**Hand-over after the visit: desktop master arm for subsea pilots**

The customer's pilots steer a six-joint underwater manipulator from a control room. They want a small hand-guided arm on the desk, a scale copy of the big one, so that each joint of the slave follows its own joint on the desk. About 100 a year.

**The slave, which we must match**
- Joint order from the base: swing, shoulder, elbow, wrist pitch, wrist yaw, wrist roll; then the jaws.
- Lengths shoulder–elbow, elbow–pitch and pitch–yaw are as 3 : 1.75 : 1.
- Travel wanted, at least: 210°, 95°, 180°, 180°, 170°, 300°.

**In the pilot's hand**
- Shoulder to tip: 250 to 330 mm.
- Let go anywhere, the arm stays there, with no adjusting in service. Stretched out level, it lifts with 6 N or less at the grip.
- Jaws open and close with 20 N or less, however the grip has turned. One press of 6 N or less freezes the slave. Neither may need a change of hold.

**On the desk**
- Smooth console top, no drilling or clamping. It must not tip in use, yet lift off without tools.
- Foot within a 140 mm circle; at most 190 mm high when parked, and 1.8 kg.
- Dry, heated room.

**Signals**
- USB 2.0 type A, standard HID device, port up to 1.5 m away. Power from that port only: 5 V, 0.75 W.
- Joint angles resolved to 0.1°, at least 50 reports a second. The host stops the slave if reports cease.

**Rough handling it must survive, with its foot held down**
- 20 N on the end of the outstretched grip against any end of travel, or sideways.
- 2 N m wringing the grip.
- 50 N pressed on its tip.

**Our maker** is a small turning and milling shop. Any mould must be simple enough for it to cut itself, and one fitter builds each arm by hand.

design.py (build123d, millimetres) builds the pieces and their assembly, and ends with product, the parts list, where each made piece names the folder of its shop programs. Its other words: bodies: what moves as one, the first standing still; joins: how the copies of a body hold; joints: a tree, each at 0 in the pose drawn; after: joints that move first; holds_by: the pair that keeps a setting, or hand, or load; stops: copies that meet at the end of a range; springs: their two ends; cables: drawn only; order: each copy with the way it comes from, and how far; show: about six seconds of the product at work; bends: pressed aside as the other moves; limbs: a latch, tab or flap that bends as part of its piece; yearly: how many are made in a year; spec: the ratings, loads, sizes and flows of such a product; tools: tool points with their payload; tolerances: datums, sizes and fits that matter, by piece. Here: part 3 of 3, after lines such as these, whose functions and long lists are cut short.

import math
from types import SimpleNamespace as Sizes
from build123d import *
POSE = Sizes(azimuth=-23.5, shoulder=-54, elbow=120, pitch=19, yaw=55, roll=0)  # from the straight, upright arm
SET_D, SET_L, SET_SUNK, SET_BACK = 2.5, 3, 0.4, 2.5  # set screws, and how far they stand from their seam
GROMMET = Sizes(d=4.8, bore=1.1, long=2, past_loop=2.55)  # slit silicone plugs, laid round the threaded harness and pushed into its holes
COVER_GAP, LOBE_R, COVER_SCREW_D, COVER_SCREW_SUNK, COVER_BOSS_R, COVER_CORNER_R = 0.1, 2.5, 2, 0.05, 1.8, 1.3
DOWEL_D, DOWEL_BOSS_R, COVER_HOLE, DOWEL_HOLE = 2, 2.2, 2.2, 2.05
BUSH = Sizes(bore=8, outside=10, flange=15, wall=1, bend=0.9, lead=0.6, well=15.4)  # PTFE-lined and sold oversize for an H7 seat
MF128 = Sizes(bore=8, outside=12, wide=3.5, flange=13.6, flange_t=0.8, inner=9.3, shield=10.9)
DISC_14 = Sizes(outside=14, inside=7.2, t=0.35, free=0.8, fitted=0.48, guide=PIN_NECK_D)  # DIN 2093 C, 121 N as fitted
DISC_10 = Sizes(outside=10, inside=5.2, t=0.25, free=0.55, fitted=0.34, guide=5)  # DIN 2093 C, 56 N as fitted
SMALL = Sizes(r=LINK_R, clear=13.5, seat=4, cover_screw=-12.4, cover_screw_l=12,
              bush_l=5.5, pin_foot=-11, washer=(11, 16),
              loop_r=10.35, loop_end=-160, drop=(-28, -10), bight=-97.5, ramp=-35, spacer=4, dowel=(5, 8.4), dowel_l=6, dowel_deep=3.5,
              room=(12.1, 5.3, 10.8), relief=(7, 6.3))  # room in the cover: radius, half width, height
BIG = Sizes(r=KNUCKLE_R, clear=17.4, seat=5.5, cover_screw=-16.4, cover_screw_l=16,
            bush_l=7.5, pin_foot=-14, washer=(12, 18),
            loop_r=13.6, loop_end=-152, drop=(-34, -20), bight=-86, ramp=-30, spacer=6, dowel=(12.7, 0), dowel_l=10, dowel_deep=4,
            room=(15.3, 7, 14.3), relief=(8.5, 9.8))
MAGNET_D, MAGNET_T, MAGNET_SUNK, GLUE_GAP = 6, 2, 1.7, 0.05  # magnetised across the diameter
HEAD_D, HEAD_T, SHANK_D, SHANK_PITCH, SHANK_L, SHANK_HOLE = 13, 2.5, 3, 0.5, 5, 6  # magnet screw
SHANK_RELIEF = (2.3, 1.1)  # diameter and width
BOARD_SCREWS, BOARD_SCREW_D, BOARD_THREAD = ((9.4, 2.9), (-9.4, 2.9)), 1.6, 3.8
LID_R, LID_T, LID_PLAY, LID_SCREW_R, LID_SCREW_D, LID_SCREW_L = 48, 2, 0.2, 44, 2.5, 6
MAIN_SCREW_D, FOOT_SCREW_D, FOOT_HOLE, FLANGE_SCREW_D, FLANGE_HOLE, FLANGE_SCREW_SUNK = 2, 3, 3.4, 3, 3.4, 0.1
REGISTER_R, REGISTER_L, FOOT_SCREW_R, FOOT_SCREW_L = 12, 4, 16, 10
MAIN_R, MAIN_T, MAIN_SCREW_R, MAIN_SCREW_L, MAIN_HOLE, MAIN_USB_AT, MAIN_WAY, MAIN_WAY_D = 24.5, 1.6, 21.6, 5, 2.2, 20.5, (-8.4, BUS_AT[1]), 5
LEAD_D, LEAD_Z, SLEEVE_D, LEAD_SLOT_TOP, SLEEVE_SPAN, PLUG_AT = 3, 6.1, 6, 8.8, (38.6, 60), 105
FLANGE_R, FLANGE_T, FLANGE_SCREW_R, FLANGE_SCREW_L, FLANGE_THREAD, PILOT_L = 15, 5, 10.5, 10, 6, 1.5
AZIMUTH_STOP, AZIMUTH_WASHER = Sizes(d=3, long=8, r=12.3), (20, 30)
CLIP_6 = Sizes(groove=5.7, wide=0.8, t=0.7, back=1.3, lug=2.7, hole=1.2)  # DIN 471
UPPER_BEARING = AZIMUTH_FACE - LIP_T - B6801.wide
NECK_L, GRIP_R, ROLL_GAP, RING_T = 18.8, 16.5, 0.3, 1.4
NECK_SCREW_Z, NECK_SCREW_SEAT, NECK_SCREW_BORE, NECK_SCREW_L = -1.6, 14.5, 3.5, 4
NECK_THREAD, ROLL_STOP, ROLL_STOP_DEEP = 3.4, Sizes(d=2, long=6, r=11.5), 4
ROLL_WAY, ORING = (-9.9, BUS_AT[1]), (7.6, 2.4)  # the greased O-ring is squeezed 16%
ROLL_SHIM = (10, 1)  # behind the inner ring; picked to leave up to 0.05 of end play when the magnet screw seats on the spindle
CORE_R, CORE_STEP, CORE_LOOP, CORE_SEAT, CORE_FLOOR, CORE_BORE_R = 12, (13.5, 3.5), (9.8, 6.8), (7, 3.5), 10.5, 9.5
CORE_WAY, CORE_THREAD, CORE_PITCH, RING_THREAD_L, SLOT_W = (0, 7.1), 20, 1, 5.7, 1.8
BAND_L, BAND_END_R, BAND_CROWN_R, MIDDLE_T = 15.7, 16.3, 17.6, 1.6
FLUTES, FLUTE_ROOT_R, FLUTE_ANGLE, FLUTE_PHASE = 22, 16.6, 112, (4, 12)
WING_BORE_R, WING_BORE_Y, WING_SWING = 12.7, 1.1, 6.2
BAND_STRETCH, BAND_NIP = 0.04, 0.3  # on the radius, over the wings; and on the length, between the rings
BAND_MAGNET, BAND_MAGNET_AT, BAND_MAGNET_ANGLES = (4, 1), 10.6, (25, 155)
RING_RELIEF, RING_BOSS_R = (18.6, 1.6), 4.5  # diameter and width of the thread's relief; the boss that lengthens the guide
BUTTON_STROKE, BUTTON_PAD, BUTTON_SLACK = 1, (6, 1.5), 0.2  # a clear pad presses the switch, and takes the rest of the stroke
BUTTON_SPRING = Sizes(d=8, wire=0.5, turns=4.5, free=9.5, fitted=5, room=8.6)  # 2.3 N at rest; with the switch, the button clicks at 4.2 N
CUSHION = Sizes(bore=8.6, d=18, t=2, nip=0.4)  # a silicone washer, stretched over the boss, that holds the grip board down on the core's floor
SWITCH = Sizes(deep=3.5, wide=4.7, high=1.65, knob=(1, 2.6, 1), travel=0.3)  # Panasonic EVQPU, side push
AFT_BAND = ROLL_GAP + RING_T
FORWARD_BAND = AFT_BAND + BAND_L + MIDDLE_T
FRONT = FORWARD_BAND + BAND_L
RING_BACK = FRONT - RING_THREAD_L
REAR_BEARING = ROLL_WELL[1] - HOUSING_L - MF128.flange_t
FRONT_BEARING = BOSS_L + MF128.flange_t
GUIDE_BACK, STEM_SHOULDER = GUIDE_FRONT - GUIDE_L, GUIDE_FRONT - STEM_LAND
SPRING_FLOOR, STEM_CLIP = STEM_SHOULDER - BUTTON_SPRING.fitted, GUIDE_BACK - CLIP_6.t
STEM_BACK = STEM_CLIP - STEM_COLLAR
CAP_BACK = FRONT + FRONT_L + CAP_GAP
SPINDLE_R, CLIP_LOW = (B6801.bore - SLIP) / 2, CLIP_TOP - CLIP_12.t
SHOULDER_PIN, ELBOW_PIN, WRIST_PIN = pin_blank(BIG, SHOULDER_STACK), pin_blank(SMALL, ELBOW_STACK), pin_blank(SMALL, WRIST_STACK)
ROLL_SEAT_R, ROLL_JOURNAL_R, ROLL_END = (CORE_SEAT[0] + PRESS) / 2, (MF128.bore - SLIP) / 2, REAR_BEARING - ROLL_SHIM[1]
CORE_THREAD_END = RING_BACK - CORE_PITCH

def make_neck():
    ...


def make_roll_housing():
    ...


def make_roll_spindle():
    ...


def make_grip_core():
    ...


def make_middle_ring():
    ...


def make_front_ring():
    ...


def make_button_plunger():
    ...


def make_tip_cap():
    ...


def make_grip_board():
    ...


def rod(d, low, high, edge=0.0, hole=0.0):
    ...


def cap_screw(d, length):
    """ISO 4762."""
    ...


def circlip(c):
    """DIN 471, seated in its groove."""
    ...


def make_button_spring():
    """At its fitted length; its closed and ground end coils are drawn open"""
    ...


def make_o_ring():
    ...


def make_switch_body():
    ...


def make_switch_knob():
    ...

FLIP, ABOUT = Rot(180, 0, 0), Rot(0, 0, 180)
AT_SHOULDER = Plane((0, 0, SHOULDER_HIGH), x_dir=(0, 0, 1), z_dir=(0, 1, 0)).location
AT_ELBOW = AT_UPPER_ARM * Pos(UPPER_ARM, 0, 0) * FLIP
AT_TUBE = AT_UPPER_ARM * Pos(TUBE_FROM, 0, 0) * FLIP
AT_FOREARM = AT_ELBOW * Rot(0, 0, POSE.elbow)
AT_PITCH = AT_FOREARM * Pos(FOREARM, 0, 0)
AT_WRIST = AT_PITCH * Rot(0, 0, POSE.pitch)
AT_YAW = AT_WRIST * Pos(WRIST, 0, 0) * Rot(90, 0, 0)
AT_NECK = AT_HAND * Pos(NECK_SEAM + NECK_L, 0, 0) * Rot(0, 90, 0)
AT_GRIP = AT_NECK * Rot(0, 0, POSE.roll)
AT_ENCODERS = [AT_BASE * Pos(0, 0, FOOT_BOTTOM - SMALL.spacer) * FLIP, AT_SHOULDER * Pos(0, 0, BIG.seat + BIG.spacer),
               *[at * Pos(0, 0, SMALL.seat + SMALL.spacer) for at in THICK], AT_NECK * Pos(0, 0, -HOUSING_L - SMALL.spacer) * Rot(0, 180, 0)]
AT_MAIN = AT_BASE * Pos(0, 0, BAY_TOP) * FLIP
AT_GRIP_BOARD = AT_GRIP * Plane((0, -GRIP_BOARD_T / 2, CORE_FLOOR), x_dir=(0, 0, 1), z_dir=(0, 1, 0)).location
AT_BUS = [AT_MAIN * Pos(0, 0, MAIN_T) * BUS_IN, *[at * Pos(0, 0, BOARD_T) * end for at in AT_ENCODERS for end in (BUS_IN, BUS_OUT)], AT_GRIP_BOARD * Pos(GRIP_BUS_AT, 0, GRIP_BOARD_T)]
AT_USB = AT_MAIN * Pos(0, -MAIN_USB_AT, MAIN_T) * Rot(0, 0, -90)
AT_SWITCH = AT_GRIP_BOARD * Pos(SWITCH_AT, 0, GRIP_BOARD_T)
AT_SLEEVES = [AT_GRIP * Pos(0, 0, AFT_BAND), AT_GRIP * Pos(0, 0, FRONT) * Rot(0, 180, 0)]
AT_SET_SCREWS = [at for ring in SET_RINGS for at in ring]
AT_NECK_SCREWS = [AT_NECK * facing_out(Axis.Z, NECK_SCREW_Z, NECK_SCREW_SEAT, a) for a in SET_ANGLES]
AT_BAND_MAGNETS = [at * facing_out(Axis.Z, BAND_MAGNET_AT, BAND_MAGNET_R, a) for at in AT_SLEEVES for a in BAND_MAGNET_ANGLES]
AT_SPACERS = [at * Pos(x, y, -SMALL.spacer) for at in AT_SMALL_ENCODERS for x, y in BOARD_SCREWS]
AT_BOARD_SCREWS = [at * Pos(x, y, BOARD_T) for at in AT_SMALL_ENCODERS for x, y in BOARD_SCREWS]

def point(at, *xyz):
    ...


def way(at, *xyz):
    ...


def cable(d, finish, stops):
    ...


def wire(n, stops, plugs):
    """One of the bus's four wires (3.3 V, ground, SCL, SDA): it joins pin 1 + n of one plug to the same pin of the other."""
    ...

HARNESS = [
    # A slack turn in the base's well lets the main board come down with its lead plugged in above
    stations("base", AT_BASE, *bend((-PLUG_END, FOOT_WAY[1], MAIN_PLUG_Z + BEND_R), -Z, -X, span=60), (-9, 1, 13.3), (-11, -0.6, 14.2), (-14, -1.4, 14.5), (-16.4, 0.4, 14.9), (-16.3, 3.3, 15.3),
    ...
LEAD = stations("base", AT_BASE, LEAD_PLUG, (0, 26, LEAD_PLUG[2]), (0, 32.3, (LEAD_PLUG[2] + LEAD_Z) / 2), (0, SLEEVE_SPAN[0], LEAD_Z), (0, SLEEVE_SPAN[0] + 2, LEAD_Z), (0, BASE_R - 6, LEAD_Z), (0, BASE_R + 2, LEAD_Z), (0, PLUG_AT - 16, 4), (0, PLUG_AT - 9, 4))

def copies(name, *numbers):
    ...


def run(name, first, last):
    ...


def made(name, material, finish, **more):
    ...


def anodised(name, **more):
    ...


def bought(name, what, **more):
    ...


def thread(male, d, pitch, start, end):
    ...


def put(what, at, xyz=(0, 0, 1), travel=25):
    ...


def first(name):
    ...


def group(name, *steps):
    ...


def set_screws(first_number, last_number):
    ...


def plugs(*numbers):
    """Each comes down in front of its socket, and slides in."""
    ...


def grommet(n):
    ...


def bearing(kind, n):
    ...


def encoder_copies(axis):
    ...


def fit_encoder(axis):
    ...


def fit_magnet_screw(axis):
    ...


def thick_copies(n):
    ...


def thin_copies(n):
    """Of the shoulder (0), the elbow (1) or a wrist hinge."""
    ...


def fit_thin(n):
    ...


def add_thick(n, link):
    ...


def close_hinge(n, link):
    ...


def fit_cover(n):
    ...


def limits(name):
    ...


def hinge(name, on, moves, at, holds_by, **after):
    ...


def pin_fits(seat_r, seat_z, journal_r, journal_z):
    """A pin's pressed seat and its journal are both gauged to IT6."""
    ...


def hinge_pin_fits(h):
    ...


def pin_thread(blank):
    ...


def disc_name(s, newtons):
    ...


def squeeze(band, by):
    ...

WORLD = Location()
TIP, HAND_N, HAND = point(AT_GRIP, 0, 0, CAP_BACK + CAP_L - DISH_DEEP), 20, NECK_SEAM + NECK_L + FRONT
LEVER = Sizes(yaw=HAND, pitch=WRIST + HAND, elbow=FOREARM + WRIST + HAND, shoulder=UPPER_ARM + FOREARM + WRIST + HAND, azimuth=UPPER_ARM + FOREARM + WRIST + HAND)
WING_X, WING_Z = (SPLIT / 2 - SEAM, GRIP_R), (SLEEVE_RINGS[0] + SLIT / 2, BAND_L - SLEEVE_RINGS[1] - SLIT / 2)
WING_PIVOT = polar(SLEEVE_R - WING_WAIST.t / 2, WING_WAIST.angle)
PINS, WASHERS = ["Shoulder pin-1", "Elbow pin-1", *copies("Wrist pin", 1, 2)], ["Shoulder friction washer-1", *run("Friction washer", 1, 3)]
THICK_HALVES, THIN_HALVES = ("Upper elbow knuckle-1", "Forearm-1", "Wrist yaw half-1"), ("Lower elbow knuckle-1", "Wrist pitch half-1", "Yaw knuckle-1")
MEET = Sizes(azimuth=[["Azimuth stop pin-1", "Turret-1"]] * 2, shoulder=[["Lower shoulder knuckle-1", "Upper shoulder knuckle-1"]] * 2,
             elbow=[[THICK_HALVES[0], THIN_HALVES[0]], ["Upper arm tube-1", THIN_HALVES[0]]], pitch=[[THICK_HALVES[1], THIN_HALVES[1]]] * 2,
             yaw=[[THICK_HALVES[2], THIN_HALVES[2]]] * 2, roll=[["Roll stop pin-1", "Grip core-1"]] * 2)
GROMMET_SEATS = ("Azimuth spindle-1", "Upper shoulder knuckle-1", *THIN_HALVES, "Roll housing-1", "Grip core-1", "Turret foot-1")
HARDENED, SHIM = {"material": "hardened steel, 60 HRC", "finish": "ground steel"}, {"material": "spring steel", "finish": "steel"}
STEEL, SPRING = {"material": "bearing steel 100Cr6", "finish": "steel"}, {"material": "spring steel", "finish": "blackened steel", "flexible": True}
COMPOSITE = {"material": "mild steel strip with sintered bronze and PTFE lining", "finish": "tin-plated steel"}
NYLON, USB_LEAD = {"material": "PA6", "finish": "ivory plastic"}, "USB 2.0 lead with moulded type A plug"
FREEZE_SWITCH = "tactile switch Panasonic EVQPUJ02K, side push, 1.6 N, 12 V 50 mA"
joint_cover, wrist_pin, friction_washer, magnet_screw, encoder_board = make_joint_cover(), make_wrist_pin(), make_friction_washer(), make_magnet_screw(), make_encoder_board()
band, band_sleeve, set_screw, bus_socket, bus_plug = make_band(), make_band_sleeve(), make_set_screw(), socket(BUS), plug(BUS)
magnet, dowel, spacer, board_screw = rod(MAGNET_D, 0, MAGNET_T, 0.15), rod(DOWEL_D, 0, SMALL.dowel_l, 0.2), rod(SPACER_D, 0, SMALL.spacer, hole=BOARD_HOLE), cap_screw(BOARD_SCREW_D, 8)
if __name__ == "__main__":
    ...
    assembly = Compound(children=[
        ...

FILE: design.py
        *[at * encoder_board for at in AT_ENCODERS],  # Encoder board
        *[at * spacer for at in AT_SPACERS],  # Spacer
        *[at * board_screw for at in AT_BOARD_SCREWS],  # Board screw
        *[at * bus_socket for at in AT_BUS],  # Bus socket
        *[at * bus_plug for at in AT_BUS],  # Bus plug
        *[at * set_screw for at in AT_SET_SCREWS],  # Set screw
        AT_NECK * make_neck(),  # Neck-1
        AT_NECK * make_roll_housing(),  # Roll housing-1
        *[at * cap_screw(BOARD_SCREW_D, NECK_SCREW_L) for at in AT_NECK_SCREWS],  # Neck screw
        AT_NECK * Pos(0, 0, (REAR_BEARING + FRONT_BEARING) / 2) * make_o_ring(),  # Drag O-ring-1
        AT_NECK * Pos(0, ROLL_STOP.r, -ROLL_STOP_DEEP) * rod(ROLL_STOP.d, 0, ROLL_STOP.long, 0.2),  # Roll stop pin-1
        AT_GRIP * make_roll_spindle(),  # Roll spindle-1
        AT_GRIP * Pos(0, 0, ROLL_END) * rod(ROLL_SHIM[0], 0, ROLL_SHIM[1], hole=MF128.bore + 0.1),  # Roll shim-1
        AT_GRIP * make_grip_core(),  # Grip core-1
        *[at * band_sleeve for at in AT_SLEEVES],  # Band sleeve
        *[at * rod(BAND_MAGNET[0], 0, BAND_MAGNET[1], 0.15) for at in AT_BAND_MAGNETS],  # Band magnet
        *[AT_GRIP * Pos(0, 0, z - BAND_NIP / 2) * Rot(0, 0, phase) * band for z, phase in zip((AFT_BAND, FORWARD_BAND), FLUTE_PHASE)],  # Band
        AT_GRIP * Pos(0, 0, AFT_BAND + BAND_L) * make_middle_ring(),  # Middle ring-1
        AT_GRIP_BOARD * make_grip_board(),  # Grip board-1
        AT_SWITCH * make_switch_body(),  # Freeze switch body-1
        AT_SWITCH * make_switch_knob(),  # Freeze switch knob-1
        AT_GRIP * make_front_ring(),  # Front ring-1
        AT_GRIP * Pos(0, 0, RING_BACK - CUSHION.t) * rod(CUSHION.d, 0, CUSHION.t, hole=CUSHION.bore),  # Board cushion-1

        AT_GRIP * Pos(0, 0, SPRING_FLOOR) * make_button_spring(),  # Button spring-1
        AT_GRIP * make_button_plunger(),  # Button plunger-1
        AT_GRIP * Pos(0, 0, STEM_CLIP) * circlip(CLIP_6),  # Button circlip-1
        AT_GRIP * Pos(0, 0, STEM_BACK - BUTTON_PAD[1]) * rod(BUTTON_PAD[0], 0, BUTTON_PAD[1]),  # Button pad-1
        AT_GRIP * make_tip_cap(),  # Tip cap-1
    ])

product = {
    "name": "Desktop master arm: passive six-axis robot arm, USB hand controller",
    "yearly": 100,
    "pieces": {
        **made("Base", "stainless steel 304", "polished stainless steel"),
        **made("Base pad", "silicone", "#d9d6e0 plastic"),
        **made("Bottom cover", "stainless steel 304", "stainless steel"),
        **anodised("Turret foot"), **anodised("Turret"), **anodised("Lower shoulder knuckle"), **anodised("Shoulder cover"), **anodised("Upper shoulder knuckle"),
        **anodised("Upper arm tube"), **anodised("Upper elbow knuckle"), **anodised("Lower elbow knuckle"), **anodised("Forearm"), **anodised("Wrist pitch half"),
        **anodised("Wrist yaw half"), **anodised("Yaw knuckle"), **anodised("Joint cover"), **anodised("Neck"), **anodised("Middle ring"),
        **anodised("Grip core", threads=thread(False, CORE_THREAD, CORE_PITCH, FRONT, CORE_THREAD_END)),
        **made("Front ring", "acetal (POM)", "black plastic", threads=thread(True, CORE_THREAD, CORE_PITCH, FRONT - RING_RELIEF[1], RING_BACK)),  # the plunger slides in it
        **made("Roll housing", "aluminium 6061-T6", "aluminium"),
        **made("Bearing spacer", "aluminium 6061-T6", "aluminium"),
        **made("Azimuth spindle", "stainless steel 316", "stainless steel"),
        **made("Shoulder pin", "stainless steel 316", "stainless steel", threads=pin_thread(SHOULDER_PIN)),
        **made("Elbow pin", "stainless steel 316", "stainless steel", threads=pin_thread(ELBOW_PIN)),
        **made("Wrist pin", "stainless steel 316", "stainless steel", threads=pin_thread(WRIST_PIN)),
        **made("Thrust washer", "stainless steel 304", "stainless steel"),
        **made("Roll spindle", "stainless steel 316", "stainless steel", threads=thread(False, SHANK_D, SHANK_PITCH, ROLL_END, ROLL_END + SHANK_HOLE)),
        **made("Magnet screw", "brass C360", "brass", threads=thread(True, SHANK_D, SHANK_PITCH, -SHANK_RELIEF[1], -SHANK_L)),
        **made("Azimuth friction washer", "phenolic laminate", "brown plastic"),
        **made("Shoulder friction washer", "phenolic laminate", "brown plastic"),
        **made("Friction washer", "phenolic laminate", "brown plastic"),
        **made("Band sleeve", "PA12", "grey plastic"),
        **made("Band", "rubber NBR", "black rubber"),
        **made("Button plunger", "PC", "clear"),
        **made("Tip cap", "PC", "#f1eef2 plastic"),  # an opal grade that lets the lamp's light through
        **made("Main board", "FR4", "green plastic"), **made("Encoder board", "FR4", "green plastic"), **made("Grip board", "FR4", "green plastic"),
        # Screws are A2 stainless, so as not to bend the encoders' fields. All of them and the magnet screws go in with medium thread lock; the bands and the cushion keep the front ring tight.
        **bought("Bottom screw", f"ISO10642 M{LID_SCREW_D}x{LID_SCREW_L}"),
        **bought("Main board screw", f"ISO4762 M{MAIN_SCREW_D}x{MAIN_SCREW_L}"),
        **bought("Foot screw", f"ISO4762 M{FOOT_SCREW_D}x{FOOT_SCREW_L}"),
        **bought("Spindle screw", f"ISO10642 M{FLANGE_SCREW_D}x{FLANGE_SCREW_L}"),
        **bought("Shoulder cover screw", f"ISO10642 M{COVER_SCREW_D}x{BIG.cover_screw_l}", finish="blackened steel"),
        **bought("Cover screw", f"ISO10642 M{COVER_SCREW_D}x{SMALL.cover_screw_l}", finish="blackened steel"),
        **bought("Board screw", f"ISO4762 M{BOARD_SCREW_D}x8"),
        **bought("Long board screw", f"ISO4762 M{BOARD_SCREW_D}x10"),
        **bought("Neck screw", f"ISO4762 M{BOARD_SCREW_D}x{NECK_SCREW_L}", finish="blackened steel"),
        **bought("Set screw", f"ISO4026 M{SET_D}x{SET_L}", finish="blackened steel"),
        **bought("Azimuth stop pin", f"hardened dowel pin {AZIMUTH_STOP.d} m6 x {AZIMUTH_STOP.long}, steel, ISO 8734", grams=0.44, **HARDENED),
        **bought("Roll stop pin", f"hardened dowel pin {ROLL_STOP.d} m6 x {ROLL_STOP.long}, steel, ISO 8734", grams=0.15, **HARDENED),
        **bought("Cover dowel", f"ISO2338 {DOWEL_D}x{SMALL.dowel_l}"),
        **bought("Shoulder cover dowel", f"ISO2338 {DOWEL_D}x{BIG.dowel_l}"),
        **bought("Spacer", f"round spacer 3 x 1.8 x {SMALL.spacer}", material="brass C360", finish="brass"),
        **bought("Long spacer", f"round spacer 3 x 1.8 x {BIG.spacer}", material="brass C360", finish="brass"),
        **bought("Azimuth bearing outer ring", "BEARING 6801"), **bought("Azimuth bearing inner ring", "BEARING 6801"),
        **bought("Roll bearing outer ring", "flanged ball bearing MF128ZZ 8x12x3.5", grams=0.7, **STEEL), **bought("Roll bearing inner ring", "flanged ball bearing MF128ZZ 8x12x3.5", grams=0.4, **STEEL),
        **bought("Shoulder bush", f"flanged composite bush {BUSH.bore} x {BUSH.outside} x {BIG.bush_l}, flange {BUSH.flange}", grams=2.33, **COMPOSITE),
        **bought("Hinge bush", f"flanged composite bush {BUSH.bore} x {BUSH.outside} x {SMALL.bush_l}, flange {BUSH.flange}", grams=1.9, **COMPOSITE),
        **bought("Wave spring washer", "wave spring washer 12 x 18 x 0.2, free height 1.6, 25 N", grams=0.22, **SPRING),
        **bought("Shim ring", "shim ring DIN 988 12 x 18 x 0.5", **SHIM),
        **bought("Roll shim", f"bearing shim {MF128.bore} x {ROLL_SHIM[0]} x {ROLL_SHIM[1]}", **SHIM),
        **bought("Button circlip", "circlip DIN 471 6 x 0.7", grams=0.14, **SPRING),
        **bought("Button spring", f"compression spring {BUTTON_SPRING.wire} x {BUTTON_SPRING.d}, free length {BUTTON_SPRING.free}, 0.5 N/mm, ends ground", material="stainless spring steel 301", finish="steel", flexible=True),
        **bought("Button pad", f"clear self-adhesive silicone bumper {BUTTON_PAD[0]} x {BUTTON_PAD[1]}", material="silicone", finish="clear"),
        **bought("Board cushion", f"silicone washer {CUSHION.bore} x {CUSHION.d} x {CUSHION.t}", material="silicone", finish="black rubber"),
        **bought("Harness grommet", f"slit silicone cable plug {GROMMET.bore} x {GROMMET.d} x {GROMMET.long}", material="silicone", finish="black rubber"),
        **bought("Circlip", "circlip DIN 471 12 x 1", grams=0.5, **SPRING),
        **bought("Shoulder disc spring", disc_name(DISC_14, 123), grams=0.31, **SPRING),
        **bought("Elbow disc spring", disc_name(DISC_14, 123), grams=0.31, **SPRING),
        **bought("Wrist disc spring", disc_name(DISC_10, 58), grams=0.11, **SPRING),
        **bought("Drag O-ring", f"ORING {ORING[0]}x{ORING[1]}"),
        **bought("Encoder magnet", f"MAGNET {MAGNET_D}x{MAGNET_T}"),  # NdFeB, to be ordered magnetised across its diameter
        **bought("Band magnet", f"MAGNET {BAND_MAGNET[0]}x{BAND_MAGNET[1]}"),
        **bought("Bus socket", "JST SM04B-SURS-TF socket, 4 ways, 0.5 A", grams=0.04, **NYLON),
        **bought("Bus plug", "JST SUHR-04V-S-B crimp plug, 4 ways, 0.5 A", grams=0.02, **NYLON),
        **bought("Lead socket", "JST SM05B-SRSS-TB socket, 5 ways, 1 A", grams=0.12, **NYLON),
        **bought("Lead plug", "JST SHR-05V-S plug, 5 ways, 1 A", grams=0.06, **NYLON),
        **bought("Strain relief grommet", "strain relief grommet for a 3 mm lead", material="rubber", finish="black rubber"),
        **bought("USB plug grip", USB_LEAD, material="PVC", finish="black plastic", grams=4), **bought("USB plug shell", USB_LEAD, material="brass C260", finish="nickel", grams=2),
        **bought("Freeze switch body", FREEZE_SWITCH, material="PA6", finish="steel", grams=0.05), **bought("Freeze switch knob", FREEZE_SWITCH, material="PA6", finish="black plastic", grams=0.01),
    },
    # The hinges' friction washers and the O-ring lie loose and may slip on either face; each is listed with one side
    "bodies": {
        "base": ["Base-1"],
        "turret": ["Azimuth spindle-1", *copies("Azimuth bearing inner ring", 1, 2), *copies("Spindle screw", 1, 2), "Azimuth friction washer-1", "Wave spring washer-1", "Shim ring-1", "Circlip-1",
                   "Encoder magnet-1", "Azimuth stop pin-1", "Harness grommet-1", "Lower shoulder knuckle-1", "Shoulder bush-1", *encoder_copies(2),
                   "Shoulder cover-1", "Shoulder cover screw-1", "Shoulder cover dowel-1", "Set screw-24"],
        "upper arm": ["Upper shoulder knuckle-1", *thin_copies(0), "Upper arm tube-1", *run("Set screw", 5, 11), THICK_HALVES[0], *thick_copies(1)],
        "forearm": [THIN_HALVES[0], *thin_copies(1), *run("Set screw", 12, 15), THICK_HALVES[1], *thick_copies(2)],
        "wrist": [THIN_HALVES[1], *thin_copies(2), *run("Set screw", 16, 19), THICK_HALVES[2], *thick_copies(3)],
        "neck": [THIN_HALVES[2], *thin_copies(3), *run("Set screw", 20, 23), "Neck-1", "Roll housing-1", *run("Neck screw", 1, 4), *copies("Roll bearing outer ring", 1, 2), "Roll stop pin-1", "Harness grommet-6", *encoder_copies(6)],
        "grip": ["Grip core-1", "Roll spindle-1", *copies("Roll bearing inner ring", 1, 2), "Roll shim-1", "Drag O-ring-1", "Magnet screw-5", "Encoder magnet-6", *copies("Band sleeve", 1, 2), *run("Band magnet", 1, 4),
                 *copies("Band", 1, 2), "Middle ring-1", "Harness grommet-7", "Grip board-1", "Bus socket-14", "Bus plug-14", "Freeze switch body-1", "Front ring-1", "Board cushion-1", "Button spring-1"],
        "button": ["Button plunger-1", "Button circlip-1", "Button pad-1", "Tip cap-1"],
        "knob": ["Freeze switch knob-1"],
    },
    "joins": [
        ["Base pad-1", "Bottom cover-1", "glue"], ["Tip cap-1", "Button plunger-1", "glue"], ["Button pad-1", "Button plunger-1", "glue"], ["Board cushion-1", "Front ring-1", "press"],
        *[[f"{kind} bearing outer ring-{n}", seat, "glue"] for kind, seat in (("Azimuth", "Turret-1"), ("Roll", "Roll housing-1")) for n in (1, 2)],
        ["Shoulder bush-1", "Lower shoulder knuckle-1", "press"], *[[f"Hinge bush-{n}", half, "press"] for n, half in enumerate(THICK_HALVES, 1)],
        *[[pin, half, "press"] for pin, half in zip(PINS, ("Upper shoulder knuckle-1", *THIN_HALVES))], ["Roll spindle-1", "Grip core-1", "press"],
        ["Azimuth stop pin-1", "Azimuth spindle-1", "glue"], ["Roll stop pin-1", "Roll housing-1", "glue"],
        *[[f"Harness grommet-{n}", seat, "press"] for n, seat in enumerate(GROMMET_SEATS, 1)],
        *[[f"Cover dowel-{n}", half, "glue"] for n, half in enumerate(THICK_HALVES, 1)], ["Shoulder cover dowel-1", "Lower shoulder knuckle-1", "glue"],
        *[[f"Encoder magnet-{n}", seat, "glue"] for n, seat in enumerate(["Azimuth spindle-1", *run("Magnet screw", 1, 5)], 1)],
        *[[f"Band magnet-{n + 1}", f"Band sleeve-{n // 2 + 1}", "glue"] for n in range(4)],
        *[[f"Band-{n}", f"Band sleeve-{n}", "press"] for n in (1, 2)],
        *[[f"Bus socket-{n}", board, "solder"] for n, board in enumerate(["Main board-1", *[f"Encoder board-{k // 2}" for k in range(2, 14)], "Grip board-1"], 1)],
        # Plugs hold by the friction of their housings, and pull out again
        *[[f"Bus plug-{n}", f"Bus socket-{n}", "press"] for n in range(1, 15)],
        ["Lead socket-1", "Main board-1", "solder"], ["Lead plug-1", "Lead socket-1", "press"], ["Freeze switch body-1", "Grip board-1", "solder"],
    ],
    "joints": [
        hinge("azimuth", "base", "turret", WORLD, ["Azimuth friction washer-1", "Turret-1"], shoulder=30),
        hinge("shoulder", "turret", "upper arm", AT_SHOULDER, [WASHERS[0], "Lower shoulder knuckle-1"], elbow=-POSE.elbow - 30),
        hinge("elbow", "upper arm", "forearm", AT_ELBOW, [WASHERS[1], THICK_HALVES[0]], shoulder=30),
        hinge("pitch", "forearm", "wrist", AT_PITCH, [WASHERS[2], THICK_HALVES[1]], shoulder=30, elbow=-60),
        hinge("yaw", "wrist", "neck", AT_YAW, [WASHERS[3], THICK_HALVES[2]], shoulder=30, elbow=-60),
        hinge("roll", "neck", "grip", AT_NECK, ["Drag O-ring-1", "Roll housing-1"]),
        {"name": "freeze", "type": "slide", "on": "grip", "moves": "button", "at": point(AT_GRIP, 0, 0, CAP_BACK), "axis": way(AT_GRIP, 0, 0, -1), "range": [0, BUTTON_STROKE], "after": {"switch": SWITCH.travel}},
        {"name": "switch", "type": "slide", "on": "grip", "moves": "knob", "at": point(AT_SWITCH, 0, 0, SWITCH.high / 2), "axis": way(AT_GRIP, 0, 0, -1), "range": [0, SWITCH.travel],
         "holds_by": ["Freeze switch knob-1", "Freeze switch body-1"]},  # it keeps no setting: the button's pad pushes it in, and its own dome pushes it back
    ],
    "stops": [*[{"joint": name, "at": end, "between": pair} for name, pairs in vars(MEET).items() for end, pair in zip(limits(name), pairs)],
              {"joint": "freeze", "at": 0, "between": ["Button circlip-1", "Front ring-1"]}, {"joint": "freeze", "at": BUTTON_STROKE, "between": ["Button plunger-1", "Front ring-1"]},
              {"joint": "switch", "at": SWITCH.travel, "between": ["Freeze switch knob-1", "Freeze switch body-1"]}],
    "springs": [{"copy": "Button spring-1", "from": ["grip", point(AT_GRIP, 0, 0, SPRING_FLOOR)], "to": ["button", point(AT_GRIP, 0, 0, STEM_SHOULDER)]}],
    "bends": [["Button pad-1", "Freeze switch knob-1"]],
    # Squeezing a band bends the wings of its sleeve at their waists, and brings their magnets nearer to the Hall sensors.
    # The rubber, which is drawn at rest, bends with them and is part of their spring
    "limbs": [{"name": f"{band} band wing {wing}", "of": f"Band sleeve-{n}", "box": [[min(side * x for x in WING_X), WING_PIVOT[1], WING_Z[0]], [max(side * x for x in WING_X), GRIP_R, WING_Z[1]]],
               "at": point(AT_SLEEVES[n - 1], side * WING_PIVOT[0], WING_PIVOT[1], BAND_L / 2), "axis": way(AT_SLEEVES[n - 1], 0, 0, side),
               "range": [0, WING_SWING], "with": [f"Band magnet-{2 * n - 2 + wing}"]}
              for n, band in ((1, "aft"), (2, "forward")) for wing, side in ((1, 1), (2, -1))],
    "tools": [{"on": "Tip cap-1", "at": TIP, "payload_kg": 0}],
    # Rails: 5 V, 150 mA from the host's USB port, by the lead, a 0.35 A resettable fuse and an ESD array; 3.3 V, 145 mA from the main board's regulator.
    # The arm has no motor, brake, fan or stop button: the hand moves it, and the host freezes the slave when reports cease.
    # One bus of four wires (3.3 V, ground, SCL, SDA) runs in seven plugged lengths from the main board's STM32 through encoder boards 1 to 6 to the grip board.
    # All fourteen sockets have that pin-out and every length joins pin 1 to pin 1, so a lead works either way round and in either socket of a board.
    # The wires are high-flex 32 AWG (65 strands of 0.025 copper alloy in FEP), bound in PTFE tape: the rolling loops of 2.9 mm radius strain a strand by 0.4%.
    # Each encoder board's AS5048B (15 mA) has an address of its own burnt in, alone on the bench, before it is fitted; the zeros are kept in the STM32's flash.
    # The grip board's ATtiny reads four Hall sensors under the bands, adding each opposed pair, and the freeze switch, and drives the tip's LED.
    "cables": [cable(LEAD_D, "black rubber", LEAD), *[wire(n, length, AT_BUS[2 * k:2 * k + 2]) for k, length in enumerate(HARNESS) for n in range(4)]],
    # Each length of the harness is made and tested with both its plugs. It is threaded through each piece before that is joined to the next,
    # gets its slit grommet, and is plugged in once the board is fast. The steps show its plugs and grommets without the wires
    "order": [
        group("grip", first("Grip core-1"), put("Roll spindle-1", AT_GRIP * FLIP),
              *[group(f"band {n}", first(f"Band sleeve-{n}"), *[put(f"Band magnet-{k}", AT_BAND_MAGNETS[k - 1], travel=5) for k in (2 * n - 1, 2 * n)], put(f"Band-{n}", AT_GRIP)) for n in (1, 2)],
              group("grip board", first("Grip board-1"), put("Bus socket-14", AT_GRIP_BOARD), put(["Freeze switch body-1", "Freeze switch knob-1"], AT_GRIP_BOARD), *plugs(14)),
              put("@band 1", AT_GRIP, travel=40), put("Middle ring-1", AT_GRIP), put("@grip board", AT_GRIP, travel=30), grommet(7), put("@band 2", AT_GRIP),
              group("button", first("Front ring-1"), put("Board cushion-1", AT_GRIP * FLIP), put("Button spring-1", AT_GRIP), put("Button plunger-1", AT_GRIP),
                    put("Button circlip-1", AT_GRIP * FLIP), put("Button pad-1", AT_GRIP * FLIP), put("Tip cap-1", AT_GRIP)), put("@button", AT_GRIP)),
        group("roll joint", first("Roll housing-1"), put(bearing("Roll bearing", 1), AT_NECK * FLIP), put("Drag O-ring-1", AT_NECK), put(bearing("Roll bearing", 2), AT_NECK), put("Roll stop pin-1", AT_NECK),
              put("@grip", AT_NECK), grommet(6), put("Roll shim-1", AT_NECK * FLIP), *fit_magnet_screw(6), *fit_encoder(6)),
        group("hand", first(THIN_HALVES[2]), *fit_thin(3), put("Neck-1", AT_NECK), *set_screws(20, 23), put("@roll joint", AT_NECK),
              *[put(f"Neck screw-{n}", at, travel=8) for n, at in enumerate(AT_NECK_SCREWS, 1)]),
        group("wrist", first(THIN_HALVES[1]), *fit_thin(2), *add_thick(3, AT_WRIST), *set_screws(16, 19), *close_hinge(3, "@hand"), *fit_cover(3)),
        group("forearm", first(THIN_HALVES[0]), *fit_thin(1), *add_thick(2, AT_FOREARM), *set_screws(12, 15), *close_hinge(2, "@wrist"), *fit_cover(2)),
        group("upper arm", first("Upper shoulder knuckle-1"), *fit_thin(0), put("Upper arm tube-1", AT_TUBE, (1, 0, 0)), *set_screws(5, 8),
              *add_thick(1, AT_TUBE), *set_screws(9, 11), *close_hinge(1, "@forearm"), *fit_cover(1)),
        group("shoulder", first("Lower shoulder knuckle-1"), put("Shoulder bush-1", AT_SHOULDER), put("Shoulder cover dowel-1", AT_SHOULDER),
              put("Azimuth spindle-1", FLIP), put(copies("Spindle screw", 1, 2), FLIP, travel=50), put("Azimuth stop pin-1", FLIP, travel=50),
              put("Encoder magnet-1", FLIP), put("Azimuth friction washer-1", FLIP, travel=50)),
        # The azimuth lead is drawn through the spindle on a thread, once the bearings have passed its window
        group("turret", first("Turret-1"), put(bearing("Azimuth bearing", 1), FLIP, travel=40), put("Bearing spacer-1", FLIP), put(bearing("Azimuth bearing", 2), FLIP), put("@shoulder", WORLD, travel=50),
              put("Wave spring washer-1", FLIP, travel=30), put("Shim ring-1", FLIP, travel=30), put("Circlip-1", FLIP, travel=30), {"put": ["Harness grommet-1"], "path": [[4, 0, 0], [0, 0, -25]]},
              put("Turret foot-1", FLIP), *set_screws(1, 4), grommet(8)),
        first("Base-1"), put("@turret", WORLD), put(run("Foot screw", 1, 3), FLIP, travel=40), *fit_encoder(1),
        group("main board", first("Main board-1"), put(["Bus socket-1", "Lead socket-1"], AT_MAIN)), put("@main board", FLIP), put(run("Main board screw", 1, 3), FLIP), *plugs(1),
        put("Strain relief grommet-1", FLIP), put("Lead plug-1", AT_USB, (1, 0, 0), 4), put(["USB plug grip-1", "USB plug shell-1"], WORLD),
        put("Bottom cover-1", FLIP), put(run("Bottom screw", 1, 3), FLIP), put("Base pad-1", FLIP),
        *close_hinge(0, "@upper arm"), put("Shoulder cover-1", AT_SHOULDER), put("Shoulder cover screw-1", AT_SHOULDER), *set_screws(24, 24),
    ],
    "show": [
        {"move": {"shoulder": 28, "elbow": -25, "yaw": -20}, "seconds": 1},
        {"move": {"azimuth": 60, "shoulder": 10, "elbow": -65, "pitch": -35, "yaw": -55}, "seconds": 1.3},
        {"move": {"azimuth": -30, "shoulder": 0, "elbow": -75, "pitch": 30, "yaw": -95}, "seconds": 1.4},
        {"move": {"roll": -90}, "seconds": 0.4}, squeeze("forward", WING_SWING), {"move": {"roll": 110}, "seconds": 0.8},
        squeeze("forward", 0), squeeze("aft", WING_SWING), squeeze("aft", 0),
        {"move": {"freeze": BUTTON_STROKE, "switch": SWITCH.travel}, "seconds": 0.2}, {"move": {"freeze": 0, "switch": 0}, "light": True, "seconds": 0.2},
        {"move": {"azimuth": 0, "shoulder": 22, "elbow": -15, "pitch": 0, "yaw": 0, "roll": 0}, "seconds": 1}, {"move": {"shoulder": 0, "elbow": 0}, "seconds": 0.7},
    ],
    # Moving the joints asks up to 1.7 N m of the base. Its weight gives 0.9, and the suction pad 0.27 for each kPa, so 3 kPa on a smooth desk.
    # Loads: a hand that holds the base down and pushes the outstretched grip against a stop, wrings the grip, or bears on the button.
    "spec": {"grams": 1360, "volts": 5, "watts": 0.75,
             "loads": [*[{"joint": name, "newton_metres": round(HAND_N * lever / 1000, 1)} for name, lever in vars(LEVER).items()], {"joint": "roll", "newton_metres": 2},
                       {"on": "Tip cap-1", "newtons": 50, "way": way(AT_GRIP, 0, 0, -1), "at": TIP}]},
    "tolerances": {"Shoulder pin": hinge_pin_fits(BIG), "Elbow pin": hinge_pin_fits(SMALL), "Wrist pin": hinge_pin_fits(SMALL),
                   "Roll spindle": pin_fits(ROLL_SEAT_R, CORE_LOOP[1] + CORE_SEAT[1] / 2, ROLL_JOURNAL_R, 0),
                   "Azimuth spindle": {"features": [{"at": [SPINDLE_R, 0, UPPER_BEARING], "size": "js6"}]},
                   "Grip core": {"features": [{"at": [CORE_SEAT[0] / 2, 0, CORE_LOOP[1] + CORE_SEAT[1] / 2], "size": "H7"}]}},
}
